A bottle plant stacks light trays of empty blow-moulded bottles on pallets by hand. It needs a palletizing robot arm that travels on a floor track beside the pallets, with a gripper for the trays. Later tools will be heavier and will tip cartons, so the arm must not be limited to this tray. The control cabinet is supplied separately.

A tray weighs 5 kg. Its long walls are 750 mm apart inside and 10 mm thick. Bottles stand up to 180 mm above the rim and leave 20 mm free inside each long wall. Pallets stand on both sides of the track. The area is hosed down, and the line runs two shifts a day.

| Need | Target or limit |
|---|---|
| Load at the tool face, tool included | 80 kg |
| Tool face | ISO 9409-1-80-6-M8 |
| Tray centre, from the track's centreline | 1,700 mm, with the rim 250 to 1,300 mm above the floor |
| Headings | all round, no dead sector |
| Tool attitude | straight down to level |
| Turning speed from pallet to pallet | at least 150°/s |
| Travel on the first 4 m of track | at least 2,500 mm, at 0.6 m/s |
| Later line | 20 m, same moving unit |
| Floor strip for the track | 700 mm wide |
| Repeatability at the tool | ±0.5 mm |
| Heaviest single lift on site | 650 kg |
| Supply | 400 V, 4.5 kW mean over a cycle; compressed air at 6 bar |
| Protection | IP65 |
| Power or air failure | neither arm nor tray drops |
| Control failure | no main axis runs more than 5° past its range |
| Volume | 400 a year |
| Factory cost, with 4 m of track | €45,000 |

**Design reasoning**

**What the pallet asks of the arm**

1. **Load cases.** The 80 kg weigh 785 N. The worst case is the arm stretched level with this load at the tool face. The second case is the highest, farthest tray. The third is a power failure in either position.

2. **Six axes in series.** A four-axis linkage palletizer keeps its tool level and is simpler, but it cannot tip a carton. A gantry would need columns round both rows of pallets. I choose swivel, shoulder, elbow, roll, bend and twist, on a track.

3. **Link lengths.** The gripper puts the tray's rim 533 mm below the wrist centre, so a rim at 1,300 mm means a wrist at 1,833 mm. The shoulder is 150 mm out from the swivel axis and 1,080 mm above the floor. The links must then span √(1,550² + 753²) = 1,723 mm. I use 870 mm and 1,081 mm, 1,951 mm together, so the elbow stays bent at the farthest tray.

4. **A pedestal.** With the arm's foot directly on the carriage, the shoulder would be at 499 mm and the high tray could be reached only to 1,574 mm. A 545 mm column between two plates cures that. It is a 305 × 8 mm tube with four channel ribs. The shoulder's peak torque of 8,860 N m bends the tube alone with 8.86 × 10⁶ / 540,000 = 16 MPa.

**Holding 80 kg without a balancer**

5. **Shoulder.** The load alone asks for 785 × 2.156 = 1,690 N m. With the links, I estimate 4,230 N m. A balancer would allow a smaller drive, but it adds a mechanism to buy and service and needs the space behind the shoulder. A 35 N m motor through 149:1 at 85% gives 4,430 N m, so I leave the balancer out. The 5% reserve rests on an estimate: the links must be weighed before release, and a balancer or a larger drive added if they use it up.

6. **Iron near, aluminium far.** Base, turret and lower arm are ductile iron, for stiffness. From the elbow outward the castings are A356. The shoulder's 200 N m of reserve would be used up by 200 / (9.81 × 0.87) = 23 kg more at the elbow.

7. **Each axis: need against drive.**

| Axis | Static need | Rated drive |
|---|---|---|
| Track | none on the level | 4,270 N |
| Swivel | none on the level | 2,000 N m, peak 5,000 |
| Shoulder | 4,230 N m (estimate) | 4,430 N m |
| Elbow | 1,790 N m (estimate) | 2,000 N m, set by the reducer |
| Roll | 785 × 0.205 = 161 N m from the load | 420 N m |
| Bend | 161 N m from the load | 410 N m |
| Twist | 78 N m with the load 100 mm off axis | 259 N m |

The swivel's main bearing takes 8,800 N m of tilt. At rest it sees the shoulder's 4,230 N m plus about 490 N m from the 150 mm offset. At the shoulder's full peak of 8,860 N m the sum would be 9,350 N m, so the control limits the shoulder to 8,000 N m, which makes 8,490 N m; what acceleration adds has still to be worked out. Pedestal and rails are reckoned for the full peak.

8. **Brakes.** Every motor has a spring brake, which also holds the arm in pauses without motor current. The shoulder's holds 72 × 149 = 10,700 N m, the elbow's 45 × 156 = 7,020 N m and the bend's 4.5 × 140 = 630 N m. Dropped in motion, the shoulder's could put 10,700 + 490 = 11,190 N m on the swivel's bearing: before release its maker must confirm such a shock, or a larger reducer is needed. The shock makes 21 MPa in the pedestal's tube and 24.5 kN a side on the rails.

**Keeping the middle of the wrist open**

9. **Wrist motors in the wrist body.** Motors at the elbow would drive through long concentric shafts, which would fill the roll axis just where the hoses must pass. I put both motors beyond the roll joint, each with a toothed belt to the bend axis. Their 8.7 kg cost 8.7 × 9.81 × 1.59 = 136 N m at the shoulder.

10. **Hoses and cables.** The lines for elbow and wrist rise through a lined 48 mm bore in the swivel, run inside the lower arm and, except for the air hose, plug into the elbow. The roll axis passes 185 mm above the elbow axis, which leaves a cable room over the elbow's hub. Loose lead lies there to take up the twist. The wrist lines continue through a 30 mm liner.

**Every heading, and an end to each**

11. **Swivel stop.** A fixed post would block a sector as wide as itself and its pad. Instead, a pad under the turret pushes a 30 mm pin along a slot, 40 mm each way. The turret makes a whole turn and stops 2° beyond.

12. **Shoulder and elbow stops.** The same steel dog serves both joints. It meets a urethane pad over a screw head about 2° past each end.

**A track that can grow**

13. **Rack drive.** A screw cannot run 20 m unsupported, and a belt of that length stretches. Racks join end to end. The track is built in 2 m welded segments, keyed together, with the seats for rail, rack and key milled after welding.

14. **Rails 456 mm apart** keep the track 614 mm wide over its anchor lugs. The shoulder's peak torque across them is 8,860 / 0.456 = 19.4 kN a side, shared by three blocks rated at 58.6 kN each. A pump greases blocks and rack through the two shifts.

15. **Pinion and buffers.** The pinion passes 272 N m at peak, through a spline. About 850 kg at 0.75 m/s bring 0.5 × 850 × 0.75² = 240 J, and each buffer takes 600 J, provided the end sensor has cut the drive.

**Gripping an open tray**

16. Suction finds no flat top on standing bottles. A blade goes down inside each long wall, and a jaw pinches the wall against it from outside. The blades' outer faces are 740 mm apart. Each jaw presses with 330 N. The blades stand 5 mm inside the walls, so I count friction on the jaws alone: 2 × 0.2 × 330 = 132 N against the tray's 49 N, or √(49² + 84²) = 97 N in a swing at 180°/s; the 0.2 must be tested on wet trays. Blade and screw heads take 5 + 6.35 + 4.4 = 15.8 mm of the 20 mm beside the bottles, and 30 mm stay free above them. If power or air fails, bistable valves and a check valve trap the jaws' air. How long that holds must be tested; if too briefly, each cylinder needs a rod lock.

**Making 400 a year**

- **Links:** sand castings. Milling from solid wastes most of the block, and die-casting tools are too dear to spread over 400 a year. The cost aim settles this. Shapes get 1.5° of draft or more, cored rooms and 3 mm of stock on machined faces.
- **Gears:** 16MnCr5, hobbed and case-hardened, with ground bores or seats. One pinion serves both shoulder and elbow.
- **Track and pedestal:** sawn bar, tube and channel with laser-cut plates, welded and then machined.
- **Flat covers, lids and brackets:** laser-cut sheet, which needs no dies.
- **Bought:** motors, reducers, track gearbox, rails, racks, belts, mitre gears, bearings, cylinders, valves and connectors.

**Assembly and service**

1. Level the segments between two nuts on each anchor; fit rails, racks and blocks.
2. Fit the carriage with its drive, then the pedestal.
3. Build the arm aside: base, swivel reducer, turret, lower arm, elbow, forearm, wrist.
4. Pull the harness, fill the grease, and set the encoders from swivel to bend by the reamed holes at each joint: one pin through both parts at the bend, a gauge across two pins elsewhere. The twist axis has none.
5. Lift the arm onto the pedestal: eight M20 screws and two dowels.
6. Fit the tool flange and the clamp.

For service, the wrist leads unplug at the elbow and the wrist motors slide 4 mm to tension their belts. Gear rooms have ports for regreasing.

**Check against the brief**

| Target | Verdict |
|---|---|
| 80 kg | not shown: the shoulder's 5% reserve, which would allow the load's centre 200 mm ahead of the tool face, awaits the links' weights |
| Tool face | met: six M8 on an 80 mm circle, 50 mm pilot |
| Tray reach 1,700 mm | met: 1,950 mm at the highest rim |
| All headings | met: ±180° |
| Tool attitude | met: bend ±145° |
| 150°/s | met: the swivel makes 180°/s at 3,710 of 5,000 rpm |
| Travel and speed | met: 2,620 mm between the end sensors' cams, 2,860 mm between the buffers; 0.75 m/s |
| 20 m line | met in layout; needs more segments between the two with end stops, more rails and racks, and a longer cable chain in a guide trough |
| 700 mm strip | met: 614 mm |
| ±0.5 mm | to be tested; the rack drive alone has 0.38 mm of backlash |
| 650 kg lift | met: arm 555 kg; the whole is 1,155 kg, hence the joint at the foot |
| 400 V, air at 6 bar | met: all seven motors take 400 V; 6 bar gives each jaw its 330 N |
| 4.5 kW mean | to be tested |
| IP65 | to be tested; the unpainted steel rails and racks also need a rustproof coating or covers against the hose |
| Power or air failure | missed in motion: the shoulder's brake can put 11,190 N m on the swivel's bearing, which is rated for 8,800; at rest to be tested, brake torques exceed the static loads; the tray's hold on trapped air isn't shown |
| Control failure | missed at full speed: stops stand about 2° past each end, and halting the stretched load from 7.24 m/s in the 3° left asks 0.5 × 80 × 7.24² / 0.0524 = 40,000 N m of the swivel's, eight times its drive's peak |
| €45,000 | not costed, which must be done before release; sand castings, shared parts and the missing balancer serve it |

Weak spots I accept, save where a change is named, which must be made before release; the model still lacks the safety channel and keeps the present swivel reducer:

- At its rated 5.5 kW, the shoulder lifts the stretched full load at only 5,500 × 0.85 / 4,230 = 1.1 rad/s, about 63°/s.
- The stops will not survive a full-speed hit undamaged, and their screws have still to be worked out for the drives' peak torque, 8,860 / 0.17 = 52 kN at the shoulder, whose 8,000 N m limit fails with the control. They must be inspected and their screws renewed after any hit. A safety channel apart from the motion control must slow each main axis toward its ends; the speeds have to be worked out and tested, and cost cycle time there.
- The bend and twist brakes act through the belts, so a broken belt frees that axis. This stays open: each axis needs a brake on its belt's driven side, which the model lacks. The manual has both belts renewed every year, after some 4,000 hours in two shifts, and keeps everyone out of the tool's swing until it is propped or set down.
- The twist motor must follow every bend movement.
- Cast edges where machined pads run out are deburred by hand.

design.py (build123d, millimetres) builds the pieces and their assembly, and ends with product, the parts list, where each made piece names the folder of its shop programs. Its other words: bodies: what moves as one, the first standing still; joins: how the copies of a body hold; joints: a tree, each at 0 in the pose drawn; stops: copies that meet at the end of a range; couples: gears, screws, belts and cables; followers: pushed along until they touch; cables: drawn only; order: each copy with the way it comes from, and how far; show: about six seconds of the product at work; stands: false if it is held, hung or bolted down; mounted: what a wall, door or bench holds; pushed: stays until it is moved on; yearly: how many are made in a year; spec: the ratings, loads, sizes and flows of such a product; drives: what moves each axis; tools: tool points with their payload. Part 1 of 5:

FILE: design.py
"""Six-axis 80 kg palletizing arm on a pedestal and a rack-driven floor track, with a tray clamp."""
import math
from bisect import bisect
from functools import cache
from itertools import accumulate
from types import SimpleNamespace as Sizes
from typing import NamedTuple

from build123d import *


# ---------------------------------------------------------------- kinds of feature
WAYS = {"+X": Vector(1, 0, 0), "-X": Vector(-1, 0, 0), "+Y": Vector(0, 1, 0), "-Y": Vector(0, -1, 0), "+Z": Vector(0, 0, 1), "-Z": Vector(0, 0, -1)}
PITCH = {3: 0.5, 4: 0.7, 5: 0.8, 6: 1, 8: 1.25, 10: 1.5, 12: 1.75, 16: 2, 20: 2.5}  # ISO 261 coarse
CLEAR = {3: 3.4, 4: 4.5, 5: 5.5, 6: 6.6, 8: 9, 10: 11, 12: 13.5, 16: 17.5, 20: 22}  # ISO 273 medium
CAP_HEAD = {3: (5.5, 2.5), 4: (7, 3), 5: (8.5, 4), 6: (10, 5), 8: (13, 6), 10: (16, 8), 12: (18, 10), 16: (24, 14), 20: (30, 17)}  # ISO 4762: head, key
NUT = {16: (24, 14.8), 20: (30, 18)}  # ISO 4032: flats, height
DOWELS = {6: 16, 8: 20, 12: 24}  # ISO 2338: length
# A diamond pin: its r6 shank over the hole, its head under the hole, the width of the head's two lands, the slope of its reliefs
DIAMOND = Sizes(press=0.024, play=0.06, land=1.2, flank=30)
SLOT_RUN = 2  # a dowel's slot is so much longer than wide
WASHERS = {8: (8.4, 16, 2), 10: (10.5, 20, 2), 12: (13, 24, 2.5)}  # hardened, under screws that bear on aluminium or on mild plate
STOCK = 3  # left on cast faces that are machined
DRAFT = 1.5
SLOPE = math.tan(math.radians(DRAFT))
LEAD = 0.8  # lead-in of seats in castings
EDGE = 0.5  # chamfer of turned edges
PLAY = 0.04  # comes off a spigot that slips into its H7 bore
PRESS = 0.012  # k5: a shaft in its bearing's inner ring; outer rings slip into H7 bores, against shoulders
UP = (Align.CENTER, Align.CENTER, Align.MIN)
DOWN = (Align.CENTER, Align.CENTER, Align.MAX)


class Holes(NamedTuple):
    """Like holes: their mouths, and the way that these look. kind: through, blind, tap, tap through, ream, ream through or bore. sink: a counterbore.

    turn: the angle at which a diamond pin is set in them."""
    at: list
    way: str
    d: float
    depth: float
    kind: str = "through"
    sink: tuple = (0, 0)
    turn: float = 0


class Seat(NamedTuple):
    """A milled seat, round (size: its diameter) or oblong (length, width, corner radius). It is cleared `over` its mouth too: depth 0 is a face."""
    at: list
    way: str
    size: float | tuple
    depth: float
    lead: float = 0
    over: float = 0


def grease_port(at, way, wall):
    """A drilling into a gear room, tapped for a flush plug; a nipple takes the plug's place for regreasing."""
    return [Holes([at], way, 10, 13, "tap"), Holes([at], way, 8.5, wall)]


def face(at, way):
    return Plane(origin=at, x_dir={"X": (0, 1, 0), "Y": (1, 0, 0), "Z": (1, 0, 0)}.get(way[1]), z_dir=WAYS[way])


def polar(r, angle):
    return r * math.cos(math.radians(angle)), r * math.sin(math.radians(angle))


def ring(at, way, circle, count, start=0):
    """Points on a bolt circle: so many at even steps, or at a list of angles."""
    angles = [start + 360 * k / count for k in range(count)] if isinstance(count, int) else count
    return [face(at, way).from_local_coords(polar(circle / 2, a)) for a in angles]


def grid(xs, ys, zs):
    return [(x, y, z) for x in xs for y in ys for z in zs]


def row(pitch, count, middle=0):
    return [middle + pitch * (k - (count - 1) / 2) for k in range(count)]


def moved(points, x=0, y=0, z=0):
    return [Vector(p) + Vector(x, y, z) for p in points]


def dowel_holes(at, way, d=8):
    """Reamed holes, each for half of a dowel."""
    return Holes(at, way, d, DOWELS[d] / 2 + 1, "ream")


def dowel_slot(at, way, d, across=False):
    """A milled slot that points at the spigot or at the first dowel, so that the dowel in it sets the angle only."""
    w = d + 2 * PLAY
    return Seat(at, way, (w, w + SLOT_RUN, w / 2) if across else (w + SLOT_RUN, w, w / 2), DOWELS[d] / 2 + 1)


def clocking(at, way, circle, angle, d):
    """The hole for the pin that clocks a flange on its pilot. Seen from the mating face, the angle runs the other way."""
    return dowel_holes(ring(at, way, circle, [angle]), way, d)._replace(turn=angle)


def facing(dowel):
    circle, angle, d = dowel
    return circle, -angle, d


def mastering(at, way):
    """One of two reamed holes across a joint: a pin gauge enters both at one angle only, and there the encoder is set."""
    return Holes([at], way, 6, 10, "ream")


# ---------------------------------------------------------------- axes
FOOT_Z = 690  # the arm's foot above the floor
J2_X, J2_Z = 150, 390  # shoulder, from the middle of the foot
LOWER_ARM = 870
J4_Z = 185  # forearm axis above the elbow
J5_X = 1065  # wrist centre along the forearm: 1081 from the elbow
FLANGE_X = 205  # tool face from the wrist centre
SWIVEL, LEAN, DIP = 126, 34, 43
TRAY_TURN = 3  # the clamp, from square to the track
BEND, TWIST = 90 - DIP, SWIVEL - 180 - TRAY_TURN  # the flange looks down
ELBOW_ANGLE = round(90 + DIP - LEAN - math.degrees(math.atan2(J4_Z, J5_X)))  # from the stretched arm

# ---------------------------------------------------------------- bought drive units
MAIN_PLUG, POWER_PLUG, SIGNAL_PLUG = (32, 38, 66), (20, 25, 26), (12, 15, 18)  # thread, body, length
MAIN_OUTLET = (27, 50, 34)  # the main plug is angled toward the flange: its outlet's diameter, height and reach
# Servo motors: flange face on z = 0, shaft up. ends: of stator, brake and encoder. box: terminal box x0, x1, width, z0, z1.
MOTORS = {
    "main": Sizes(frame=176, corner=224, flange=18, circle=200, screw=12, tapped=False, pilot=114.3, shaft=35, length=55, key=(10, 3), body=154, rotor=96,
                  ends=(92, 122, 175), encoder=74, box=(38, 80, 92, -168, -122), power=((59, -46, -146), "-Y"), signal=((0, -43, -152), "-Y"),
                  plug=MAIN_PLUG, rpm=5000, kw=4.5, torque=28.6, brake=45, grams=(13000, 5000, 3300, 700)),
    "medium": Sizes(frame=100, corner=132, flange=10, circle=115, screw=8, tapped=False, pilot=95, shaft=19, length=45, key=(6, 2.5), body=96, rotor=52,
                    ends=(88, 118, 150), encoder=60, box=(46, 78, 40, -118, -88), power=((63, 0, -118), "-Z"), signal=((0, -36, -135), "-Y"),
                    plug=POWER_PLUG, rpm=5000, kw=1.5, torque=4.8, brake=7.8, grams=(3100, 1200, 1000, 300)),
    "small": Sizes(frame=90, corner=116, flange=12, circle=100, screw=6, tapped=True, pilot=80, shaft=19, length=39, key=(6, 2.5), body=86, rotor=46,
                   ends=(76, 105, 133), encoder=54, box=(41, 73, 36, -105, -76), power=((58, 0, -105), "-Z"), signal=((0, 0, -139), "-Z"),
                   plug=POWER_PLUG, rpm=5000, kw=1.2, torque=3.8, brake=4.5, grams=(2400, 900, 800, 250)),
}
# The motors of the shoulder and the track have the same flanges as these, with longer stacks and stronger brakes
MOTORS["shoulder"] = Sizes(**vars(MOTORS["main"]) | dict(ends=(107, 143, 183), box=(38, 80, 92, -183, -141), power=((59, -46, -162), "-Y"), signal=((0, -43, -164), "-Y"),
                                                         kw=5.5, torque=35, brake=72, grams=(15600, 5900, 4200, 700)))
MOTORS["track"] = Sizes(**vars(MOTORS["medium"]) | dict(ends=(104, 134, 166), box=(46, 78, 40, -134, -104), power=((63, 0, -134), "-Z"), signal=((0, -36, -151), "-Y"),
                                                        rpm=6000, kw=2, torque=6.4, brake=10, grams=(3700, 1450, 1100, 300)))
MAIN_FRAME = MOTORS["main"].frame
PILOT_H, SHOULDER_H = 3, 5  # a motor's pilot and its shaft's shoulder, above the flange
PLUG_THREAD = 6
O_CORD, O_GROOVE = 2, (2.8, 1.5)  # cord; groove width and depth
MOTOR_O_RING, CARRIER_O_RING, TURRET_O_RING = 118, 96, 230  # bores; the roll motor's flange and the trunnion are bedded in liquid gasket
# Slit grommets with a hole for each lead, which they seal and hold. leads: x, y, diameter
TRUNK_LEADS = {"J3": (7, -5, 13), "wrist": (-7, -5, 13), "user": (0, 6, 10), "signal": (-10, 6, 8), "air": (10, 6, 8)}
SLEEVE_LEADS = {"J1": (-15, -6, 13), "J2": (15, 4, 15), "J3": (1, 16, 13), "wrist": (-13, 10, 13), "user": (0, 1, 10), "signal": (-4, -17, 10), "air": (9, -16, 8)}
ARM_GROMMET = Sizes(groove=48, outside=56, leads=TRUNK_LEADS)
LID_GROMMET = Sizes(groove=28, outside=34, leads={"power": (0, -4, 8), "signal": (0, 6, 5)})
BUSH = Sizes(shank=25, collar=30, length=8.5, tight=0.6, plug=15)
BUSH_LEADS = {"Supply bush": {"base": (0, 0, 10)}, "Encoder bush": {"J1": (4, -5, 6), "J2": (4, 5, 6), "arm": (-5, 0, 8)},
              "Motor bush": {"power": (-4, 0, 13), "signal": (7, 0, 6)}, "Hose bush": {"shut": (4, -6, 6), "open": (-4, -6, 6), "user": (0, 4, 10)}}
ROLL_LEADS = {"J6 power": (-24, 4, 8), "J5 power": (24, -4, 8), "J6 signal": (-16, 20, 5), "J5 signal": (16, -20, 5), "shut": (8, 0, 6), "open": (-8, 0, 6),
              "sensor": (0, 24, 4)}
CLIP = Sizes(d=22, w=15, t=1, liner=1.8, screw=20, end=27, leads={"power": (0, -4), "signal": (-4, 6), "air": (4, 6)})  # a lined clip round three lines
TRUNK_CLIP = Sizes(**vars(CLIP) | dict(d=32, screw=26, end=33, leads=TRUNK_LEADS))
RING_LUG = Sizes(hole=6.4, palm=12, t=2, reach=24, tube=7.5, barrel=11)
LARGE_WASHER, PINION_WASHER, MITRE_WASHER, END_WASHER = (5.3, 15, 2.5), (8.4, 28, 2.5), (5.3, 20, 2.5), (5.3, 13, 2.5)
LUG_H = 4  # mounting lugs of bought boxes
O_BACK = 6  # a case's O-ring behind its flange

# Shoulder and elbow reducers, along z from the motor's flange: the carrier stands still, the case turns. A dowel is (circle, angle, diameter).
RV_FACE, RV_FLANGE, RV_SEAT, RV_END, RV_GEARS, RV_FLOOR = 40, 66, 88, 143, (144, 156), 168
RV_MODULE, RV_PINION = 1.25, 18
RV = {
    "J2": Sizes(outer=300, circle=276, count=20, screw=12, body=252, carrier=220, core=190, carrier_circle=152, carrier_screw=16, teeth=67, pins=40, crank=36,
                dowel=(276, 9, 8), out_dowel=(196, 15, 8), torque=4500, grams=(17500, 27000, 1200),
                name="cycloidal reducer, 4500 N m at 15 rpm, with angular-contact main bearings for 8000 N m of tilt and oil seal"),
    "J3": Sizes(outer=256, circle=235, count=16, screw=10, body=214, carrier=184, core=180, carrier_circle=152, carrier_screw=12, teeth=54, pins=52, crank=30,
                dowel=(235, 11, 8), out_dowel=(160, 15, 8), torque=2000, grams=(10500, 15500, 800),
                name="cycloidal reducer, 2000 N m at 15 rpm, with angular-contact main bearings for 4500 N m of tilt and oil seal"),
}
CARRIER_SCREWS = 12
# Swivel reducer, heights from the foot: the case stands still, the carrier turns.
J1 = Sizes(outer=340, circle=316, count=18, seat=110, flange=22, body=292, core=268, carrier=280, low=60, floor=140, top=166, rim=224, bolt_circle=250,
           module=1.5, teeth=40, centre_teeth=64, pins=64, crank=36, gears=(142, 154), dowel=(316, 180, 8), out_dowel=(256, 292, 8),
           drain=(120, 92), seals=(80, 104),  # the angle and height of the case's drain hole, and the O-rings on both sides of it
           torque=2000, name="hollow cycloidal reducer, 2000 N m, with angular-contact main bearings for 8800 N m of tilt and oil seal", grams=(9000, 35000, 900))
J1.crank_r = J1.module * (J1.teeth + J1.centre_teeth) / 2
# Wrist reducers: z = 0 is the seat of the case's flange, the output looks up.
WRIST_UNITS = {
    "J4": Sizes(outer=170, flange=12, circle=156, count=14, start=0, screw=6, body=140, back=40, output=142, top=42, out_circle=126, out_screw=8,
                out_at=list(range(15, 360, 30)), core=120, dowel=(156, 90, 6), out_dowel=(126, 0, 8), pilot=86, tube_end=-107, gear=(-77, -61), ratio=81, torque=420,
                name="hollow cycloidal reducer, 420 N m, 81 to 1, with angular-contact main bearings for 2000 N m of tilt (4000 at a stop) and oil seal",
                grams=(2900, 7400, 450)),
    "J5": Sizes(outer=150, flange=12, circle=136, count=12, start=15, screw=6, body=120, back=30, output=110, top=24, out_circle=88, out_at=8, out_screw=8,
                core=100, dowel=(136, 0, 6), out_dowel=(88, 22.5, 6), pilot=66, ratio=141, torque=410,
                name="cycloidal reducer, 410 N m, 141 to 1, with main bearings and keyed hollow input shaft, sealed and greased for life",
                grams=(2500, 3000, 300)),
    "J6": Sizes(outer=170, flange=12, circle=156, count=10, start=18, screw=6, body=140, back=43, output=110, top=15, out_circle=66, out_screw=6,
                out_at=[side + a for side in (60, 120, 240, 300) for a in (-11, 11)], core=100, dowel=(156, 180, 6), out_dowel=(66, 0, 6),
                pilot=50, tube_end=-77, gear=(-60, -46), ratio=37, torque=265, name="hollow cycloidal reducer, 265 N m, 37 to 1, with main bearings and oil seal",
                grams=(3900, 3300, 260)),
}
J4, J5, J6 = WRIST_UNITS.values()
CENTRE_TUBE, INPUT_SLEEVE = (40, 34), 52  # of the hollow units
J5_INPUT = Sizes(d=30, bore=19, floor=-5, tap=14)
SLEEVE_CLIP, TRUNNION_CLIP = (49, 60, 2), (36, 44.5, 1.75)  # DIN 471 52 x 2, DIN 472 42 x 1.75
TUBE_SEAL = (40, 52, 7)  # DIN 3760; as sold, its jacket is 0.25 larger and its lip smaller
SHAFT_SEAL = (25, 42, 7)  # DIN 3760, in the trunnion: it keeps the mitre gears' grease off the belt
BEARINGS = {"6814": (70, 90, 10), "6816": (80, 100, 10), "6900": (10, 22, 6), "6004": (20, 42, 12), "6005": (25, 47, 12)}  # ISO 15
FLOAT = 0.5  # behind the outer ring of a bearing that does not locate its shaft
BELT_PITCH, BELT_TEETH, BELT_W, PULLEY_TEETH, PULLEY_W = 5, 185, 15, 36, 20  # HTD 5M
BELT_SPAN = (BELT_TEETH - PULLEY_TEETH) * BELT_PITCH / 2
PULLEY_R = PULLEY_TEETH * BELT_PITCH / (2 * math.pi)
PULLEY_TAP = Holes([(-27.5, 0, 0)], "-X", 6, 19)  # for a set screw: the pulleys slide off with their belt
MITRE = Sizes(module=2, teeth=20, bore=14, hub=30, front=17, back=35)  # from the cone's apex

# ---------------------------------------------------------------- gears and shafts: steps are (diameter, from, to)
KEYWAYS = {14: (5, 9.3), 19: (6, 12.3), 35: (10, 20.8), 52: (6, 28.8)}  # DIN 6885: width, reach from the axis
PINION_HUB, PINION_BORE, KEY_RELIEF = (52, SHOULDER_H, 70), (35, SHOULDER_H, 62), (43, 55, 60)  # the slotting tool runs out into the relief
MAIN_PINION = Sizes(outer=[PINION_HUB, (19, 70, 141), (25, 141, 157)], inner=[PINION_BORE, (9, 62, 157)], teeth=[(RV_MODULE, RV_PINION, 141, 157)],
                    keyway=(35, SHOULDER_H, KEY_RELIEF[1] + 1), grooves=[KEY_RELIEF])
J1_PINION = Sizes(outer=[(52, SHOULDER_H, 110), (70, 110, 134)], inner=[PINION_BORE, (9, 62, 126), (16, 126, 134)], teeth=[(2, 33, 110, 134)],
                  keyway=MAIN_PINION.keyway, grooves=[KEY_RELIEF])
CENTRE_GEAR = Sizes(outer=[(70 + PRESS, 128, 138), (76, 138, 141), (99, 141, 155), (78, 155, 183), (208, 183, 199), (76, 199, 204), (70 + PRESS, 204, 214)],
                    inner=[(61, 128, 214)], teeth=[(J1.module, J1.centre_teeth, 141, 155), (2, 102, 183, 199)])
J4_PINION = Sizes(outer=[(40, SHOULDER_H, 27), (90, 27, 45)], inner=[(19, SHOULDER_H, 45)], teeth=[(1.5, 58, 27, 45)], keyway=(19, SHOULDER_H, 45))
J4_PINION_CUTS = [Holes([(-20, 0, 16)], "-X", 6, 12, "tap through")]
J4_GEAR = Sizes(outer=[(135, *J4.gear)], inner=[(INPUT_SLEEVE, *J4.gear)], teeth=[(1.5, 88, *J4.gear)], keyway=(INPUT_SLEEVE, *J4.gear))
J6_GEAR = Sizes(outer=[(81, *J6.gear)], inner=[(INPUT_SLEEVE, *J6.gear)], teeth=[(1.5, 52, *J6.gear)], keyway=(INPUT_SLEEVE, *J6.gear))
MITRE_SEAT = (MITRE.bore - PLAY, MITRE.front + 0.5, MITRE.back + 0.5)
SHAFT_BEARINGS = (MITRE.back, 86)  # where the pinion shaft's two bearings begin
PINION_SHAFT = Sizes(outer=[MITRE_SEAT, (25 + PRESS, MITRE_SEAT[2], 98), (30, 98, 102), (39, 102, 118)], inner=[], teeth=[(1.5, 24, 102, 118)])
# The cross shaft runs through the mitre gears' apex, so that its gear stands between two bearings
TAIL_BEARING = (-30, -24)
CROSS_SHAFT = Sizes(outer=[(10 + PRESS / 2, TAIL_BEARING[0] + 0.5, MITRE_SEAT[1]), MITRE_SEAT, (20 + PRESS, MITRE_SEAT[2], 47), (SHAFT_SEAL[0], 47, 62),
                           (19 - PLAY, 62, 82)], inner=[])
GEAR_SPACER = Sizes(outer=[(13.5, TAIL_BEARING[1], -22), (18, -22, MITRE.front)], inner=[(10.1, TAIL_BEARING[1], MITRE.front)])
MITRE_KEY, PULLEY_KEY = (5, 12, 4, 27), (6, 14, 6, 72)  # width, length, floor from the axis, middle
SHAFT_END_TAP = Holes([(0, 0, MITRE_SEAT[1])], "-Z", 5, 10, "tap")
MITRE_KEY_SEAT, PULLEY_KEY_SEAT = (Seat([(floor + 4, 0, z)], "+X", (w, length, w / 2), 4) for w, length, floor, z in (MITRE_KEY, PULLEY_KEY))
PINION_SHAFT_CUTS = [MITRE_KEY_SEAT, SHAFT_END_TAP]
TAIL_TAP = SHAFT_END_TAP._replace(at=[(0, 0, CROSS_SHAFT.outer[0][1])])
CROSS_SHAFT_CUTS = [MITRE_KEY_SEAT, PULLEY_KEY_SEAT, TAIL_TAP]
# The stub shaft carries the bend axis's pulley; one long screw draws it into the reducer's hollow input
STUB_SHAFT = Sizes(outer=[(J5_INPUT.bore - PLAY, J5_INPUT.floor, 65)], inner=[(CLEAR[5], J5_INPUT.floor, 65)])
STUB_KEYS = (12, 56)
STUB_KEY_SEATS = PULLEY_KEY_SEAT._replace(at=[(*PULLEY_KEY_SEAT.at[0][:2], z) for z in STUB_KEYS])
SPACER = (SHAFT_BEARINGS[0] + BEARINGS["6005"][2], SHAFT_BEARINGS[1])
INNER_SPACER = Sizes(outer=[(30, *SPACER)], inner=[(25.2, *SPACER)])
OUTER_SPACER = Sizes(outer=[(46.8, *SPACER)], inner=[(42, *SPACER)])
TRUNNION = Sizes(outer=[(50 - PLAY, 31, 35), (80 + PRESS, 35, 53), (85, 53, 58)], inner=[(37, 31, 35), (42, 35, 58)], grooves=[(44.5, 47, 48.85)])  # DIN 472 groove
TRUNNION_CIRCLE = 62
TRUNNION_HOLES = Holes(ring((0, 0, 58), "+Z", TRUNNION_CIRCLE, 4, 45), "+Z", CLEAR[5], 23, sink=(10, 6))
SLEEVE_D, SLEEVE_BORE, SLEEVE_TOP, SLEEVE_SEALS = 58, 52, 226, (118, 221)  # an O-ring in the carrier and one in the turret
CABLE_SLEEVE = Sizes(outer=[(86, J1.low - 5, J1.low), (SLEEVE_D - 2 * PLAY, J1.low, SLEEVE_TOP)], inner=[(SLEEVE_BORE, J1.low - 5, SLEEVE_TOP)])
SLEEVE_HOLES = Holes(ring((0, 0, J1.low - 5), "-Z", 73, 4, 45), "-Z", CLEAR[5], 5)
# Plastic liners, bonded in, keep the twisting leads off the steel: the tube's bore, the liner's bore, its length, its collar
SLEEVE_LINER, ROLL_LINER = (SLEEVE_BORE, 48, 155, 62), (CENTRE_TUBE[1], 30, 146, 44)


def teeth_of(gear, k=0):
    return gear.teeth[k][1]


def centres(a, b, k=0):
    return a.teeth[0][0] * (teeth_of(a) + teeth_of(b, k)) / 2


# Tool flange: ISO 9409-1-80-6-M8, z = 0 on the reducer's output
DRUM_X = (88, 165)  # back and front of the twist housing, from the wrist centre
FLANGE_H = FLANGE_X - DRUM_X[1] - J6.top
TOOL_D, TOOL_PILOT, TOOL_CIRCLE = 100, 50, 80
TOOL_FLANGE = Sizes(outer=[(J6.pilot - PLAY, -4, 0), (TOOL_D, 0, FLANGE_H)], inner=[(CENTRE_TUBE[1], -4, FLANGE_H - 8), (TOOL_PILOT, FLANGE_H - 8, FLANGE_H)])
FLANGE_HOLES = Holes(ring((0, 0, FLANGE_H), "+Z", J6.out_circle, J6.out_at), "+Z", CLEAR[6], FLANGE_H, sink=(11, 7))
FLANGE_DOWEL = clocking((0, 0, 0), "-Z", *facing(J6.out_dowel))
TOOL_FLANGE_CUTS = [FLANGE_HOLES, Holes(ring((0, 0, FLANGE_H), "+Z", TOOL_CIRCLE, 6, 30), "+Z", 8, 14, "tap"),
                    Holes([(-TOOL_CIRCLE / 2, 0, FLANGE_H)], "+Z", 8, 14, "ream"), Holes([(42, 0, FLANGE_H)], "+Z", 6, 10, "ream"), FLANGE_DOWEL]

# ---------------------------------------------------------------- track: two of the line's ten like segments
SEGMENT, SEGMENTS, TRACK_X = 2000, 2, -790
TRACK_L = SEGMENT * SEGMENTS
BEAM_W, BEAM_H, BEAM_Y, BEAM_Z = 120, 40, 198, 12
BEAM_TOP = BEAM_Z + BEAM_H
RAIL = Sizes(y=228, w=28, h=26, waist=20.5, pitch=80, sink=(14, 12), seat=2)  # profile rail, size 30
RAIL_Z = BEAM_TOP - RAIL.seat
SEAT_ROOM = 1  # a rail or block is pushed against one edge of its seat and screwed down; the other edge stands clear
BLOCK = Sizes(x=row(215, 3), h=42, gap=6, w=90, body=58, flange=16, length=120, steel=93, holes=(52, 72), seat=1)  # three long blocks a rail
RACK = Sizes(length=1000, pitch=10, h=29, back=26, hole_y=16, holes=row(250, 4), sink=(14, 9), teeth=20)
RACK_MODULE = RACK.pitch / math.pi
DRIVE_X, DRIVE_Y, OILER_X = -385, 110, -295
RACK_Y = DRIVE_Y + RACK_MODULE * RACK.teeth / 2  # pitch line
JOINT_KEY = Sizes(size=(160, 20, 16), y=196, seat=14, holes=row(40, 4))  # lines up each segment with the next
JOINT_KEY_HOLES = Holes(grid(JOINT_KEY.holes, [0], [JOINT_KEY.size[2]]), "+Z", CLEAR[8], JOINT_KEY.size[2], sink=RACK.sink)
KEY_Z = BEAM_TOP - JOINT_KEY.seat
TRACK_CAM = Sizes(size=(240, 20), t=6.35, x=782, y=186, screws=(-90, 90))  # one at each end: it homes the track and stops an overrun
# Rail, rack and keys lie against edges that are milled in one set-up on the welded segment
BEAM_CUTS = [Seat([(0, RAIL.y + SEAT_ROOM / 2, BEAM_TOP)], "+Z", (SEGMENT + 40, RAIL.w + SEAT_ROOM, 9), RAIL.seat),
             Seat(grid(row(SEGMENT, 2), [JOINT_KEY.y], [BEAM_TOP]), "+Z", (JOINT_KEY.size[0] + 20, JOINT_KEY.size[1] + PLAY, 9), JOINT_KEY.seat),
             Holes(grid(row(RAIL.pitch, SEGMENT // RAIL.pitch), [RAIL.y], [RAIL_Z]), "+Z", 8, 18, "tap"),
             Holes(grid([x - math.copysign(SEGMENT / 2, x) for x in JOINT_KEY.holes], [JOINT_KEY.y], [KEY_Z]), "+Z", 8, 16, "tap")]
CAM_TAPS = Holes(grid([s * TRACK_CAM.x + x for s in (-1, 1) for x in TRACK_CAM.screws], [TRACK_CAM.y], [BEAM_TOP]), "+Z", 6, 13, "tap")
RACK_DOWELS = dowel_holes(grid(row(RACK.length, 2), [RACK_Y + RACK.hole_y], [RAIL_Z]), "+Z")
RACK_CUTS = [Seat([(0, RACK_Y + RACK.back - 18, BEAM_TOP)], "+Z", (SEGMENT + 40, 36, 9), RAIL.seat), RACK_DOWELS,
             Holes(grid([m + x for m in row(RACK.length, 2) for x in RACK.holes], [RACK_Y + RACK.hole_y], [RAIL_Z]), "+Z", 8, 18, "tap")]
FEET_X, FEET_Y = row(440, 5), 285
LUG = Sizes(w=70, t=25, z=21, end=22, hole=18)  # welded all round, and levelled between two nuts on an anchor: 10 kN bend it with 37 MPa
TIE = (100, 2 * BEAM_Y - BEAM_W, 20)
TIE_X, TIE_TOP = FEET_X, BEAM_Z + TIE[2]  # a tie takes the twist of each pair of lugs
PAN_SCREW_Y = (-122, 62)
TIE_CUTS = [Holes(grid([0], PAN_SCREW_Y, [TIE_TOP]), "+Z", 6, 13, "tap")]
SHEET, PLATE, FACED = 1.9, 19.05, 18  # the plates of carriage and pedestal are faced on one side
PAN = (SEGMENT - 4, TIE[1] - 4)
DUCT = Sizes(w=150, h=38, flange=28, radius=2, hole=7, y=sum(PAN_SCREW_Y) / 2)
STOP, STOP_Y, BUFFER = (40, 40, 70), -162, (80, 80)  # the carriage brings 240 J at full speed
STOP_X = TRACK_L / 2 - 30
CARRIAGE_X, CARRIAGE_W = (-455, 400), 560
CARRIAGE_Z = RAIL_Z + BLOCK.h - BLOCK.seat
DECK_Z = CARRIAGE_Z + FACED
STRIKER = Sizes(d=BUFFER[0] + 4, ears=(134, 30), t=12.7, screws=(-52, 52))  # on each end of the carriage: it meets the buffer's whole face
PROXIMITY = Sizes(d=12, length=60, tip=64, x=(-380, 325), nut=(17, 4))  # looks down at the cams
STOP_CUTS = [Holes([(STOP[0] / 2, 0, CARRIAGE_Z + FACED / 2 - BEAM_TOP)], "+X", 12, 22, "tap"), Holes([(-12, 0, STOP[2])], "+Z", 6, 10, "tap")]  # buffer, earth screw
GEARBOX = Sizes(frame=90, flange=12, circle=100, pilot=70, body=84, h=130, top=22, ratio=25, torque=160)
# The track pinion sits on a spline, DIN 5480 W22 x 1.25 x 16: a tooth's diameter and thickness at root and tip, and the room over both
SPLINE = Sizes(teeth=16, root=(19.25, 2.6), tip=(21.75, 1.3), room=0.25)
# Bent guard under the carriage, round both pinions: its origin on the top edge, y down, z toward the rack
GUARD = Sizes(at=((DRIVE_X + OILER_X) / 2, 64, CARRIAGE_Z), length=180, h=48, wing=69, flange=24, relief=8, screws=grid((-50, 50), [0], [-15]))
CLINCH_HOLE = 8.7
# Energy chain, 125 wide inside: it bends to ten diameters of its thickest line. lines: y, diameter
CHAIN = Sizes(end=40, w=153, bracket=170, band=28, lift=15, radius=150, length=2250, screws=grid((-50, 50), (-24, 24), [LUG_H]),
              lines={"J2": (-84, 15), "J1": (-68, 13), "J3": (-53, 13), "wrist": (-38, 13), "track": (-25, 10), "earth": (-14, 8), "air": (-2, 12), "user": (11, 10),
                     "signal": (24, 12)})
CHAIN_Z = TIE_TOP + SHEET + CHAIN.lift
FEED_BOX = Sizes(at=(335, DUCT.y), size=(80, 180, 290), lugs=210)
CHAIN_END_TAPS = Holes([(FEED_BOX.size[0] / 2, y, CHAIN_Z + 2 * CHAIN.radius - DECK_Z + z) for y, z, _ in CHAIN.screws], "+X", 6, 14, "blind")
# Pedestal: a tube with four channel ribs between two plates
PEDESTAL_FOOT, PEDESTAL_TOP, PEDESTAL_HOLE = (510, 496), (420, 410), 200
COLUMN, RIB = (305, 8), (90, 40, 6)
COLUMN_H = FOOT_Z - DECK_Z - 2 * FACED
RIB_R = math.sqrt((COLUMN[0] / 2) ** 2 - (RIB[0] / 2 - RIB[2]) ** 2) + RIB[1]
PEDESTAL_BOLTS = grid(row(72, 7), (-222, 222), [FACED])
PEDESTAL_HOLES = Holes(moved(PEDESTAL_BOLTS, z=-FACED), "-Z", CLEAR[12], FACED)
PEDESTAL_DOWELS = grid((-230, 230), [0], [0])
PEDESTAL_DOWEL_CUTS = [dowel_holes(PEDESTAL_DOWELS[:1], "-Z", 12), dowel_slot(PEDESTAL_DOWELS[1:], "-Z", 12)]
BLOCK_HOLES = Holes(grid([x + d for x in BLOCK.x for d in row(BLOCK.holes[0], 2)], [y + d for y in (-RAIL.y, RAIL.y) for d in row(BLOCK.holes[1], 2)], [FACED]), "+Z",
                    CLEAR[10], FACED, sink=(18, 11))
GEARBOX_HOLES = Holes(ring((DRIVE_X, DRIVE_Y, 0), "-Z", GEARBOX.circle, 4, 45), "-Z", CLEAR[8], FACED)
FEED_BOX_TAPS = Holes(grid([FEED_BOX.at[0]], row(FEED_BOX.lugs, 2, FEED_BOX.at[1]), [FACED]), "+Z", 6, FACED, "tap through")
OILER_TAP = Holes([(OILER_X, DRIVE_Y, FACED)], "+Z", 10, FACED, "tap through")  # the felt pinion's hollow axle
PUMP_Y = 190
PUMP_TAP = Holes([(OILER_X, PUMP_Y, FACED)], "+Z", 16, FACED, "tap through")
EARTH_TAPS = Holes(grid([375], (100, 130), [FACED]), "+Z", 6, 11, "tap")
DECK_CLIP_AT = (-274, -30, FACED)
DECK_CLIP_TAP = Holes(moved([DECK_CLIP_AT], x=-CLIP.screw), "+Z", 6, 11, "tap")
GUARD_HOLES = Holes([(GUARD.at[0] + x, GUARD.at[1] + z, FACED) for x, y, z in GUARD.screws], "+Z", CLEAR[6], FACED)
STRIKER_TAPS = [Holes(grid([x], [STOP_Y + y for y in STRIKER.screws], [FACED / 2]), way, 8, 20, "tap") for x, way in zip(CARRIAGE_X, ("-X", "+X"))]
DECK_DOWELS = dowel_holes(moved(PEDESTAL_DOWELS, z=FACED), "+Z", 12)
# The blocks on the rack's side lie against an edge; the gearbox's pilot is bored from it, which sets the pinion's backlash
CARRIAGE_SEATS = [*[Seat([(0, y, 0)], "-Z", (560, BLOCK.w + room, 10), BLOCK.seat) for y, room in ((RAIL.y - SEAT_ROOM / 2, SEAT_ROOM), (-RAIL.y, 2 * SEAT_ROOM))],
                  Seat([(DRIVE_X, DRIVE_Y, 0)], "-Z", GEARBOX.pilot, FACED + 0.5)]
CARRIAGE_CUTS = [BLOCK_HOLES, GEARBOX_HOLES, FEED_BOX_TAPS, OILER_TAP, PUMP_TAP, EARTH_TAPS, DECK_CLIP_TAP, GUARD_HOLES, *STRIKER_TAPS, DECK_DOWELS,
                 Holes(grid(PROXIMITY.x, [-TRACK_CAM.y], [FACED]), "+Z", PROXIMITY.d + 0.5, FACED), Holes(PEDESTAL_BOLTS, "+Z", 12, FACED, "tap through")]

# ---------------------------------------------------------------- base: origin in the middle of the foot
FOOT, FOOT_H, FOOT_CORNER = (400, 392), 28, 55
BARREL = [(0, 20), (189, 20), (189, FOOT_H - 1), (179, FOOT_H + 1, 9), (172, J1.seat + STOCK), (0, J1.seat + STOCK)]  # radius, height
BARREL_ROOM = [(0, -10), (146, -10), (145, 62), (J1.body / 2 - STOCK, 80), (J1.body / 2 - STOCK, 125), (0, 125)]
BASE_BOX = Sizes(x=294, w=220, h=119, wall=14, room=(11, 99))  # connector box
BASE_PAD = (140, 374, 72)  # the flats on both sides of the barrel
FOOT_BOLTS = [(s * a, t * b, FOOT_H - 2) for a, b in ((122, 170), (170, 132)) for s in (-1, 1) for t in (-1, 1)]
FOOT_HOLES = Holes(FOOT_BOLTS, "+Z", CLEAR[20], FOOT_H - 2)
FOOT_DOWELS = grid([-178], (-70, 70), [0])
FOOT_DOWEL_HOLE, FOOT_DOWEL_SLOT = dowel_holes(FOOT_DOWELS[:1], "-Z", 12), dowel_slot(FOOT_DOWELS[1:], "-Z", 12, across=True)
J1_CASE_TAPS = Holes(ring((0, 0, J1.seat), "+Z", J1.circle, J1.count, 10), "+Z", 12, 21, "tap")
PANEL, PANEL_T, PANEL_Z = (210, 112), 3.04, 60
GASKET_T, SQUEEZED = 3, 2  # closed-cell EPDM foam under panel, lids and covers: free, and as screwed down
PANEL_SCREWS = [(x, y) for x in row(92, 3) for y in row(96, 2)]
PANEL_WINDOW = (164, 76)
PANEL_PORTS = {"signal": ((-45, 22), 25), "user": ((0, 22), 25), "air": ((45, 22), 16)}
# A rectangular bulkhead connector with its hood on: flange, hood and insert as (length, width, height), and the cut-out that it needs
POWER_SOCKET = Sizes(at=(0, -17), flange=(140, 43, 8), hood=(120, 43, 90), insert=(106, 33, 22), cutout=(108, 35, 3), screws=grid((-65, 65), (-16, 16), [0]))
POWER_SOCKET_TAPS = Holes(POWER_SOCKET.screws, "-Z", 5, POWER_SOCKET.flange[2])
BASE_EARTH_TAP = Holes([(272, 60, BASE_BOX.h)], "+Z", 6, 11, "tap")
# A stop's urethane pad is pushed over the seated head of a cap screw, which takes the blow. Screws: diameter, length
PAD, PAD_SCREW, SHOULDER_PAD_SCREW = (36, 20), (16, 20), (20, 30)
# Stop of the swivel: a pad under the turret pushes a pin along a slot, so that the turret makes a whole turn and no more
SWIVEL_STOP = Sizes(r=205, slide=40, guide=(82, 160), middle=217, screws=grid([243], row(40, 4), [PLATE]))
STOP_PIN = Sizes(outer=[(44, 0, 5.8), (30, 5.8, 38)], inner=[])
STOP_GUIDE_CUTS = [Seat([(SWIVEL_STOP.r, 0, 0)], "-Z", (d + play, d + 2 * SWIVEL_STOP.slide + ends, (d + play) / 2), depth)
                   for (d, *_), play, ends, depth in zip(STOP_PIN.outer, (1, 0.2), (2, 0), (6, PLATE + 0.5))]
STOP_GUIDE_TAPS = Holes(moved(SWIVEL_STOP.screws, z=BASE_BOX.h - PLATE), "+Z", 12, BASE_BOX.h - BASE_BOX.room[1], "tap through")
WAYS["drain"] = Vector(polar(1, J1.drain[0]))
J1_DRAIN = grease_port((*polar(174, J1.drain[0]), J1.drain[1]), "drain", 32)
J1_CASE_DOWEL = clocking((0, 0, J1.seat), "+Z", *J1.dowel)
BASE_CUTS = [Seat([((BASE_BOX.x - FOOT[0] / 2) / 2, 0, 0)], "-Z", (510, 410, 0), 0, over=10), Seat([(210, 0, BASE_BOX.h)], "+Z", (190, BASE_BOX.w + 20, 10), 0, over=STOCK + 1),
             Seat([(0, 0, J1.seat)], "+Z", 352, 0, over=20), Seat([(0, 0, J1.seat)], "+Z", J1.body, 38, LEAD), Seat(FOOT_BOLTS, "+Z", 38, 0, over=6), J1_CASE_TAPS,
             J1_CASE_DOWEL, FOOT_HOLES, FOOT_DOWEL_SLOT, FOOT_DOWEL_HOLE, Holes([(BASE_BOX.x, y, PANEL_Z + z) for y, z in PANEL_SCREWS], "+X", 5, 13, "tap"),
             BASE_EARTH_TAP, STOP_GUIDE_TAPS, *J1_DRAIN, mastering((0, BASE_PAD[1] / 2 - 1, 56), "+Y")]

# ---------------------------------------------------------------- turret: origin as the base's, x forward, motors on +y
TURRET_Z, TURRET_R, TURRET_WALL, TURRET_DECK = 160, 190, 12, 275
DOME = [(0, TURRET_Z - STOCK), (TURRET_R, TURRET_Z - STOCK), (TURRET_R, 189, 14), (118, 220, 40), (60, 226), (0, 228)]
# The near half: for each height, its outline from the nose round to the tail
TURRET_TAIL = [polar(TURRET_R, a) for a in (135, 157.5, 180)]
TURRET_ROUND = [polar(TURRET_R, 22.5 * k) for k in range(5)]
TURRET_ROWS = [(TURRET_Z - STOCK, TURRET_ROUND), (195, [(220, 0), (196, 76), (137, 132), *TURRET_ROUND[3:]]),
               (240, [(252, 0), (224, 80), (142, 125), (72, 170), (0, 188)]),
               (290, [(274, 0), (245, 82), (147, 112), (66, 146), (-12, 176)]), (340, [(283, 0), (254, 84), (150, 106), (60, 118), (-25, 146)]),
               (J2_Z, [(287, 0), (258, 82), (150, 102), (55, 104), (-35, 122)])]
SCOOP = (14, 85)  # the hollow for the swivel motor: its front, its corner radius
J2_MOTOR_Y = 48
J2_HUB = [(0, 0), (148, 0), (139, 115, 14), (0, 115)]  # radius, y
J2_RECESS = [(0, J2_MOTOR_Y + STOCK), (114, J2_MOTOR_Y + STOCK), (118, 200), (0, 200)]
J1_MOTOR_ANGLE, J1_MOTOR_Z = 138, 310
J1_MOTOR_AT = (*polar(centres(J1_PINION, CENTRE_GEAR, 1), J1_MOTOR_ANGLE), J1_MOTOR_Z)
J1_SEAT = Sizes(w=180, corner=26, t=20, tower=100, well=76, floor=173)
GEAR_ROOM = (216, 202)  # diameter, roof
BACK_WALL = (45, 16)  # the gallery's back wall begins at this x; its thickness
J1_BOLT_ANGLES = [J1_MOTOR_ANGLE + 37 + 26 * k for k in range(12)]
BOX_PAD_X = -196
BOX_BOLTS = grid([BOX_PAD_X], (14, 36), (222, 250))
J2_AT = (J2_X, J2_MOTOR_Y, J2_Z)
J2_CARRIER_HOLES = Holes(ring(J2_AT, "+Y", RV["J2"].carrier_circle, CARRIER_SCREWS), "+Y", CLEAR[16], RV_FACE, sink=(26, 18))
J2_MOTOR_TAPS = Holes(ring(J2_AT, "+Y", MOTORS["main"].circle, 4, 45), "+Y", 12, 20, "tap")
J1_MOTOR_TAPS = Holes(ring(J1_MOTOR_AT, "+Z", MOTORS["main"].circle, 4, 45), "+Z", 12, J1_SEAT.t + 4, "tap")
J1_GREASE = Holes([(*polar(88, a), 219) for a in (235, 305)], "+Z", 10, 19, "tap through")  # inlet and vent
SKIRT_PORTS = {"pinion": (124, 50), "wheel": (62, 84)}  # a nipple and a plug in the skirt: angle, wall
WAYS.update({name: Vector(polar(1, angle)) for name, (angle, _) in SKIRT_PORTS.items()})
SKIRT_GREASE = [cut for name, (angle, wall) in SKIRT_PORTS.items() for cut in grease_port((*polar(TURRET_R, angle), 182), name, wall)]
WAYS["eye"] = ring((0, 0, 0), "-Y", 2, [120])[0]
# On top of the shoulder: three tapped holes for the user's brackets, and one for a lifting eye
HUB_TAPS = [Holes([(J2_X, y, J2_Z + r) for y, r in ((30, 146), (62, 143.5), (94, 141))], "+Z", 8, 12, "tap"),
            Holes([Vector(J2_X, 70, J2_Z) + WAYS["eye"] * 143], "eye", 16, 30, "tap through")]
# Stops of shoulder and elbow: a steel dog on one link meets a urethane pad on the other, 2 degrees past each end of the range
DOG = Sizes(r=(153, 188), angle=54, circle=340, screws=(-18, -6, 6, 18), face=384)
DOG_HOLES = Holes(ring((0, 0, PLATE), "+Z", DOG.circle, DOG.screws), "+Z", CLEAR[10], PLATE, sink=(18, 11))
J2_STOP, J3_STOP = Sizes(r=170, pads=(-79, 236), dog=96), Sizes(r=165, pads=(-50, 188), dog=60)  # angles from x toward z
SHOULDER_PADS = Holes(ring((J2_X, -14, J2_Z), "-Y", 2 * J2_STOP.r, J2_STOP.pads), "-Y", SHOULDER_PAD_SCREW[0], 32, "tap through")
PAD_WEB = 30  # the rear pad's boss stands at the back wall's free edge: a web so long ties it down to the dome
SWIVEL_PAD = Holes([(SWIVEL_STOP.r, 0, TURRET_Z)], "-Z", PAD_SCREW[0], 23, "tap")
J1_CARRIER_DOWEL = clocking((0, 0, J1.top), "-Z", *facing(J1.out_dowel))
J2_CARRIER_DOWEL = clocking((J2_X, J2_MOTOR_Y - RV_FACE, J2_Z), "-Y", *RV["J2"].out_dowel)
CLIP_AT = (-10, -140, 207)
CLIP_SEAT, CLIP_TAP = Seat(moved([CLIP_AT], x=9), "+Z", (60, 20, 9), 0, over=12), Holes(moved([CLIP_AT], x=TRUNK_CLIP.screw), "+Z", 6, 10, "tap")
TURRET_CUTS = [Seat([(0, 0, TURRET_Z)], "-Z", 460, 0, over=10), Seat([(0, 0, TURRET_Z)], "-Z", J1.carrier, J1.top - TURRET_Z, LEAD),
               Seat([(0, 0, GEAR_ROOM[1])], "-Z", BEARINGS["6814"][1], 12 + FLOAT, LEAD), Seat([(0, 0, 214)], "-Z", 80, 1.5),
               Seat([(0, 0, 215.5)], "-Z", SLEEVE_D, 15, LEAD),
               Holes(ring((0, 0, J1.top), "+Z", J1.bolt_circle, J1_BOLT_ANGLES), "-Z", 10, 27, "tap"),
               Seat([J1_MOTOR_AT], "+Z", (J1_SEAT.w + 10, J1_SEAT.w + 10, 10), 0, over=8), Seat([J1_MOTOR_AT], "+Z", MOTORS["main"].pilot, PILOT_H + 1, LEAD),
               J1_MOTOR_TAPS,
               Seat(moved(J1_GREASE.at, y=12, z=10), "-Y", (40, 20, 9), 0, over=54), J1_GREASE, Seat([(BOX_PAD_X - 12, 25, 205)], "+Z", (24, 90, 10), 0, over=65),
               Seat([J2_AT], "+Y", 226, 0, over=STOCK + 1), Seat([J2_AT], "+Y", MOTORS["main"].pilot, PILOT_H + 1, LEAD), J2_CARRIER_HOLES, J2_MOTOR_TAPS,
               Seat([(J2_X, 0, J2_Z)], "-Y", RV["J2"].carrier, J2_MOTOR_Y - RV_FACE, LEAD), Seat(SHOULDER_PADS.at, "-Y", PAD[0] + 7, 0, over=STOCK + 1),
               Holes(BOX_BOLTS, "-X", 8, 13, "tap"), *SKIRT_GREASE, *HUB_TAPS, SHOULDER_PADS, SWIVEL_PAD, J1_CARRIER_DOWEL, J2_CARRIER_DOWEL,
               mastering((0, -TURRET_R, 172), "-Y"), mastering((J2_X + 147, 14, J2_Z), "+X")]
# Junction box at the turret's tail, open to -y
JBOX = Sizes(x=(-332, BOX_PAD_X), y=(-30, 50), z=(272, 380), wall=5, leg=(20, 208), corner=10)
JBOX_MID = (sum(JBOX.x) / 2, sum(JBOX.z) / 2)
JBOX_SIZE = (JBOX.x[1] - JBOX.x[0], JBOX.z[1] - JBOX.z[0])
JBOX_LID_SCREWS = [(x, z) for x in row(JBOX_SIZE[0] - 18, 2) for z in row(JBOX_SIZE[1] - 18, 2)]
BOARD, BOARD_HOLES, BOARD_Y = (84, 60, 1.6), [(x, y) for x in row(74, 2) for y in row(50, 2)], 36
BOARD_CORNER, BOARD_SOCKETS = 2, {"base": (0, -25), "battery": (24, 13), "J1": (-29, -4), "J2": (-9, -4), "arm": (19.5, -4)}
BATTERY = Sizes(size=(64, 56, 50), at=(-292, 14, JBOX.z[0] + 1), neck=20)
JBOX_HOLES = Holes(moved(BOX_BOLTS, x=-JBOX.leg[0]), "-X", CLEAR[8], JBOX.leg[0])
JBOX_ENTRY = Holes([(BOX_PAD_X, -12, z) for z in (306, 338)], "+X", BUSH.shank, 12)
JBOX_CUTS = [Seat([(JBOX_MID[0], JBOX.y[0], 295)], "-Y", (160, 200, 0), 0, over=8),
             Seat([(JBOX_MID[0] + x, BOARD_Y, JBOX_MID[1] + z) for x, z in BOARD_HOLES], "-Y", 22, 0, over=4),
             Seat([(BOX_PAD_X + 12, JBOX.y[1] + 0.5, 295)], "-Y", (24, 210, 10), 0, over=82),
             Seat([(BOX_PAD_X - JBOX.leg[0] - 70, JBOX.y[1] + 0.5, BATTERY.at[2] - 45)], "-Y", (140, 90, 10), 0, over=82),
             Holes([(JBOX_MID[0] + x, JBOX.y[0], JBOX_MID[1] + z) for x, z in JBOX_LID_SCREWS], "-Y", 5, 11, "tap"),
             Holes([(JBOX_MID[0] + x, BOARD_Y, JBOX_MID[1] + z) for x, z in BOARD_HOLES], "-Y", 3, 8, "tap"),
             JBOX_HOLES, JBOX_ENTRY, Holes([BATTERY.at], "-Z", BATTERY.neck, 10, "tap through")]

# ---------------------------------------------------------------- lower arm: origin on the shoulder axis, z along it
J3_MOTOR_Y = 20
ARM_WALL, ARM_BLEND = 14, 35
ARM_ROWS = [(0, -122, -48, -128, 128, 4), (100, -132, -44, -112, 130, 4.5), (210, -150, -44, -92, 128, 4.5), (330, -188, -76, -88, 124, 4.5),
            (460, -226, -120, -98, 112, 4.5),
            (580, -232, -128, -110, 88, 4.5), (670, -226, -124, -120, 80, 4.5), (760, -210, -108, -128, 98, 4), (LOWER_ARM, -190, -92, -124, 116, 3)]  # z, y0, y1, x0, x1, fullness
ARM_LOW_Y, ARM_TOP_Y, ARM_SKIRT_Y = J2_MOTOR_Y - RV_SEAT, J3_MOTOR_Y - RV_SEAT, -34
ARM_LOW_HUB = [(0, ARM_LOW_Y + STOCK), (152, ARM_LOW_Y + STOCK), (152, -75, 100), (143, -132, 26), (0, -144)]
ARM_TOP_HUB = [(0, ARM_SKIRT_Y + STOCK), (138, ARM_SKIRT_Y + STOCK), (145, -100, 200), (127, -212, 45), (0, -221)]
ARM_PORTS = [(0, -170, 225), (0, -222, LOWER_ARM)]  # the harness goes in and comes out
PORT = Sizes(pad=104, bore=64, cover=100, circle=84)
J2_CASE_TAPS = Holes(ring((0, ARM_LOW_Y, 0), "+Y", RV["J2"].circle, RV["J2"].count), "+Y", 12, 21, "tap")
J3_CASE_TAPS = Holes(ring((0, ARM_TOP_Y, LOWER_ARM), "+Y", RV["J3"].circle, RV["J3"].count), "+Y", 10, 21, "tap")
J2_GREASE = Holes(grid([0], [-133], (-80, 60)), "-Y", 10, 14, "tap through")
# Two pads on bosses beside the elbow. The dog meets the first from both sides and passes over the second, which takes the taller dog of a restricted range
ARM_PADS = Holes([ring((0, y, LOWER_ARM), "-Y", 2 * J3_STOP.r, [a])[0] for y, a in zip((-56, -70), J3_STOP.pads)], "+Y", PAD_SCREW[0], 34, "tap through")
ARM_DOG_TAPS = Holes(ring((0, ARM_LOW_Y, 0), "-Y", DOG.circle, [J2_STOP.dog + a for a in DOG.screws]), "+Y", 10, 21, "tap")
ARM_DOG_PAD = Sizes(x=(-104, 70), z=(122, 196), t=40, d=386)
J2_CASE_DOWEL = clocking((0, ARM_LOW_Y, 0), "+Y", *facing(RV["J2"].dowel))
J3_CASE_DOWEL = clocking((0, ARM_TOP_Y, LOWER_ARM), "+Y", *facing(RV["J3"].dowel))
WAYS["inlet"], WAYS["vent"] = ring((0, 0, 0), "-Y", 2, [101, 210])  # each passes between two screws of the reducer
J3_GREASE = [cut for way in ("inlet", "vent") for cut in grease_port(Vector(0, -100, LOWER_ARM) + WAYS[way] * 144, way, 38)]
ARM_CUTS = [Seat([(0, ARM_LOW_Y, 0)], "+Y", 440, 0, over=8), Seat([(0, ARM_LOW_Y, 0)], "+Y", RV["J2"].body, 20, LEAD),
            Seat([(0, ARM_SKIRT_Y, LOWER_ARM)], "+Y", 296, 0, over=8), Seat([(0, ARM_SKIRT_Y, LOWER_ARM)], "+Y", RV["J3"].outer + 6, ARM_SKIRT_Y - ARM_TOP_Y),
            Seat([(0, ARM_TOP_Y, LOWER_ARM)], "+Y", RV["J3"].body, 20, LEAD), Seat(ARM_PADS.at, "+Y", PAD[0] + 7, 0, over=24), J2_CASE_TAPS, J3_CASE_TAPS,
            ARM_PADS,
            *[Seat([p], "-Y", PORT.pad + 6, 0, over=12) for p in ARM_PORTS], *[Holes(ring(p, "-Y", PORT.circle, 4, 45), "-Y", 5, 10, "tap") for p in ARM_PORTS],
            ARM_DOG_TAPS, J2_CASE_DOWEL, J3_CASE_DOWEL, mastering((151, -82, 0), "+X"), mastering((143, -80, LOWER_ARM), "+X"),
            Seat(J2_GREASE.at, "-Y", 22, 0, over=8), J2_GREASE]

# ---------------------------------------------------------------- elbow housing: origin on the elbow axis, x along the forearm
ELBOW_BACK, ELBOW_WALL = -28, 13
ELBOW_HUB = [(0, ELBOW_BACK - STOCK), (139, ELBOW_BACK - STOCK), (140, 1), (137.5, 59, 13), (0, 59)]

ELBOW_ROWS = [(-90, 60, 185, -22, 46, 6), (-58, 55, 226, -24, 50, 6), (20, 50, 229, -24, 51, 6), (140, 58, 229, -25, 52, 6), (200, 84, 230, -46, 60, 4),
              (262, 95, 236, -80, 80, 2.6)]  # x, z0, z1, y0, y1
J4_SEAT_X, J4_SKIRT_X, J4_MOTOR_X, J4_FLOOR_X = 345, 385, 240, 256
J4_BARREL = [(0, J4_MOTOR_X - STOCK), (98, J4_MOTOR_X + 2, 23), (98, J4_SKIRT_X + STOCK), (0, J4_SKIRT_X + STOCK)]
J4_MOTOR_AT = (J4_MOTOR_X, 0, J4_Z + centres(J4_PINION, J4_GEAR))
J4_EAR = [(0, J4_MOTOR_X - STOCK - 2), (68, J4_MOTOR_X - STOCK), (70, 300, 10), (0, 303)]
PINION_ROOM, HUB_GROOVE = (93, 45), (222, 258, 12)
TROUGH = Sizes(x=(-38, 232), y=(-12, 30), floor=150, top=219, open_to=66, hub=240)  # cable room under a lid
TROUGH_LID = (138, 58)
TROUGH_MID = ((TROUGH.x[0] + TROUGH.open_to) / 2, sum(TROUGH.y) / 2, TROUGH.top)
TROUGH_SCREWS = [(x, y) for x in row(122, 2) for y in row(36, 2)]
TROUGH_TAPS = Holes([Vector(TROUGH_MID) + Vector(p) for p in TROUGH_SCREWS], "+Z", 5, 10, "tap")
# The harness plugs into the far wall from outside; the leads to the motors hang on the connector's insert
SPLICE = Sizes(at=(148, -42, 186), flange=(100, 44, 5), hood=(72, 42, 66), insert=(68, 31, 18), cutout=(72, 35, 5), screws=grid((-44, 44), (-16, 16), [0]))
SPLICE_TAPS = Holes([face(SPLICE.at, "-Y").from_local_coords(p) for p in SPLICE.screws], "-Y", 5, 13, "tap")
ELBOW_DOG_TAPS = Holes(ring((0, ELBOW_BACK, 0), "-Y", DOG.circle, [J3_STOP.dog + a for a in DOG.screws]), "-Y", 10, 20, "tap")
J3_CARRIER_DOWEL = clocking((0, J3_MOTOR_Y - RV_FACE, 0), "-Y", RV["J3"].out_dowel[0], RV["J3"].out_dowel[1] + 180, 8)
J4_CASE_DOWEL = clocking((J4_SEAT_X, 0, J4_Z), "+X", *J4.dowel)
ELBOW_CABLE_HOLES = Holes(grid((-10, 150), [54], [176]), "+Y", BUSH.shank, 28)
J3_AT = (0, J3_MOTOR_Y, 0)
J3_RECESS = (188, 188, 40)
J3_CARRIER_HOLES = Holes(ring(J3_AT, "+Y", RV["J3"].carrier_circle, CARRIER_SCREWS), "+Y", CLEAR[12], RV_FACE, sink=(25, 16.5))
J3_MOTOR_TAPS = Holes(ring(J3_AT, "+Y", MOTORS["main"].circle, 4, 45), "+Y", 12, 25, "tap")
J3_FIXTURE_HOLES = Holes(J3_MOTOR_TAPS.at, "+Y", 8.5, J3_MOTOR_Y - ELBOW_BACK)  # the tapped holes run through, for the mill's fixture
J4_MOTOR_TAPS = Holes(ring(J4_MOTOR_AT, "-X", MOTORS["medium"].circle, 4, 45), "-X", 8, 18, "tap")
J4_CASE_TAPS = Holes(ring((J4_SEAT_X, 0, J4_Z), "+X", J4.circle, J4.count, J4.start), "+X", 6, 15, "tap")
J4_FIXTURE_CIRCLE = 162  # leaves a full wall to the cored gear room
J4_FIXTURE_HOLES = [Holes(ring((x, 0, J4_Z), "+X", J4_FIXTURE_CIRCLE, (38, 142)), way, 8.5, 56, "blind")
                    for x, way in ((J4_SEAT_X, "+X"), (J4_MOTOR_X, "-X"))]  # drilled from both ends: the barrel is screwed down through them
VALVE_PAD = Sizes(x=(304, 378), w=70, z=310)
VALVE_PAD_TAPS = Holes(grid((322, 362), (-20, 20), [VALVE_PAD.z]), "+Z", 6, 12, "tap")
SIDE_PAD = Sizes(at=(302, 102, 196), size=(76, 44))
SIDE_PAD_TAPS = Holes(grid(row(44, 2, SIDE_PAD.at[0]), [SIDE_PAD.at[1]], [SIDE_PAD.at[2]]), "+Y", 6, 12, "tap")
J4_GREASE = [*grease_port((290, -SIDE_PAD.at[1] - STOCK, SIDE_PAD.at[2]), "-Y", 36), *grease_port((290, 0, J4_Z - 98), "-Z", 27)]
CORE_PLUG = Holes([(-60, 49.5, 180)], "+Y", 10, 15, "tap through")  # a spare entry to the cable room
ELBOW_CUTS = [Seat([J3_AT], "+Y", (J3_RECESS[0] - 4, J3_RECESS[1] - 4, J3_RECESS[2] - 2), 0, over=STOCK + 1),
              Seat([J3_AT], "+Y", MOTORS["main"].pilot, PILOT_H + 1, LEAD),
              J3_CARRIER_HOLES, J3_MOTOR_TAPS, J3_FIXTURE_HOLES, Seat([SIDE_PAD.at], "+Y", (110, 60, 10), 0, over=6), SIDE_PAD_TAPS,
              Seat([(0, ELBOW_BACK, 0)], "-Y", DOG.face, 0, over=20), Seat([(0, ELBOW_BACK, 0)], "-Y", RV["J3"].carrier, J3_MOTOR_Y - RV_FACE - ELBOW_BACK, LEAD),
              Seat([(J4_SKIRT_X, 0, J4_Z)], "+X", 210, 0, over=8), Seat([(J4_SKIRT_X, 0, J4_Z)], "+X", J4.outer + 4, J4_SKIRT_X - J4_SEAT_X),
              Seat([(J4_SEAT_X, 0, J4_Z)], "+X", J4.body, J4.back + 2, LEAD), Seat([(J4_FLOOR_X, 0, J4_Z)], "+X", TUBE_SEAL[1], TUBE_SEAL[2] + 1, LEAD),
              Seat([(J4_FLOOR_X - 8, 0, J4_Z)], "+X", CENTRE_TUBE[0] + 3, 14), J4_CASE_TAPS,
              Seat([J4_MOTOR_AT], "-X", (150, 104, 10), 0, over=8), Seat([J4_MOTOR_AT], "-X", MOTORS["medium"].pilot, PILOT_H + 1, LEAD),
              Seat(moved([J4_MOTOR_AT], x=PILOT_H + 1), "-X", *PINION_ROOM), Seat([SPLICE.at], "-Y", (SPLICE.flange[0] + 10, SPLICE.flange[1] + 12, 10), 0, over=10),
              Seat([(0, 13, TROUGH.top)], "+Z", (200, 110, 10), 0, over=12),
              *J4_FIXTURE_HOLES, J4_MOTOR_TAPS, VALVE_PAD_TAPS, TROUGH_TAPS, ELBOW_CABLE_HOLES, *J4_GREASE, SPLICE_TAPS, ELBOW_DOG_TAPS, J3_CARRIER_DOWEL, J4_CASE_DOWEL,
              CORE_PLUG, mastering((139, 28, 0), "+X"), mastering((330, 0, J4_Z - 98), "-Z")]
# What the user has put on the elbow: a valve terminal on a plate, and two terminal boxes on another
BRACKET_T = 6.35
VALVE_PLATE = Sizes(x=(306, 470), w=130)
VALVES = Sizes(at=(415, 0, VALVE_PAD.z + BRACKET_T), base=(76, 126, 34), screws=[(x, y) for x in (-28, 28) for y in (-56, 56)])
BOX_PLATE = Sizes(size=(264, 96), at=(232, SIDE_PAD.at[1], 206))
TERMINAL_BOX = Sizes(size=(104, 76, 24), at=[(-66, -6), (62, 4)], lugs=114)

# ---------------------------------------------------------------- forearm: x from the elbow, along the roll axis
TUBE_X = (J4_SEAT_X + J4.top, 600)
TUBE = Sizes(flange=176, t=16, front=22, neck=96, fillet=6, bore=72, spigot=108, circle=150, screws=[a for a in range(0, 360, 30) if a % 90], dowel=(150, 0, 8))
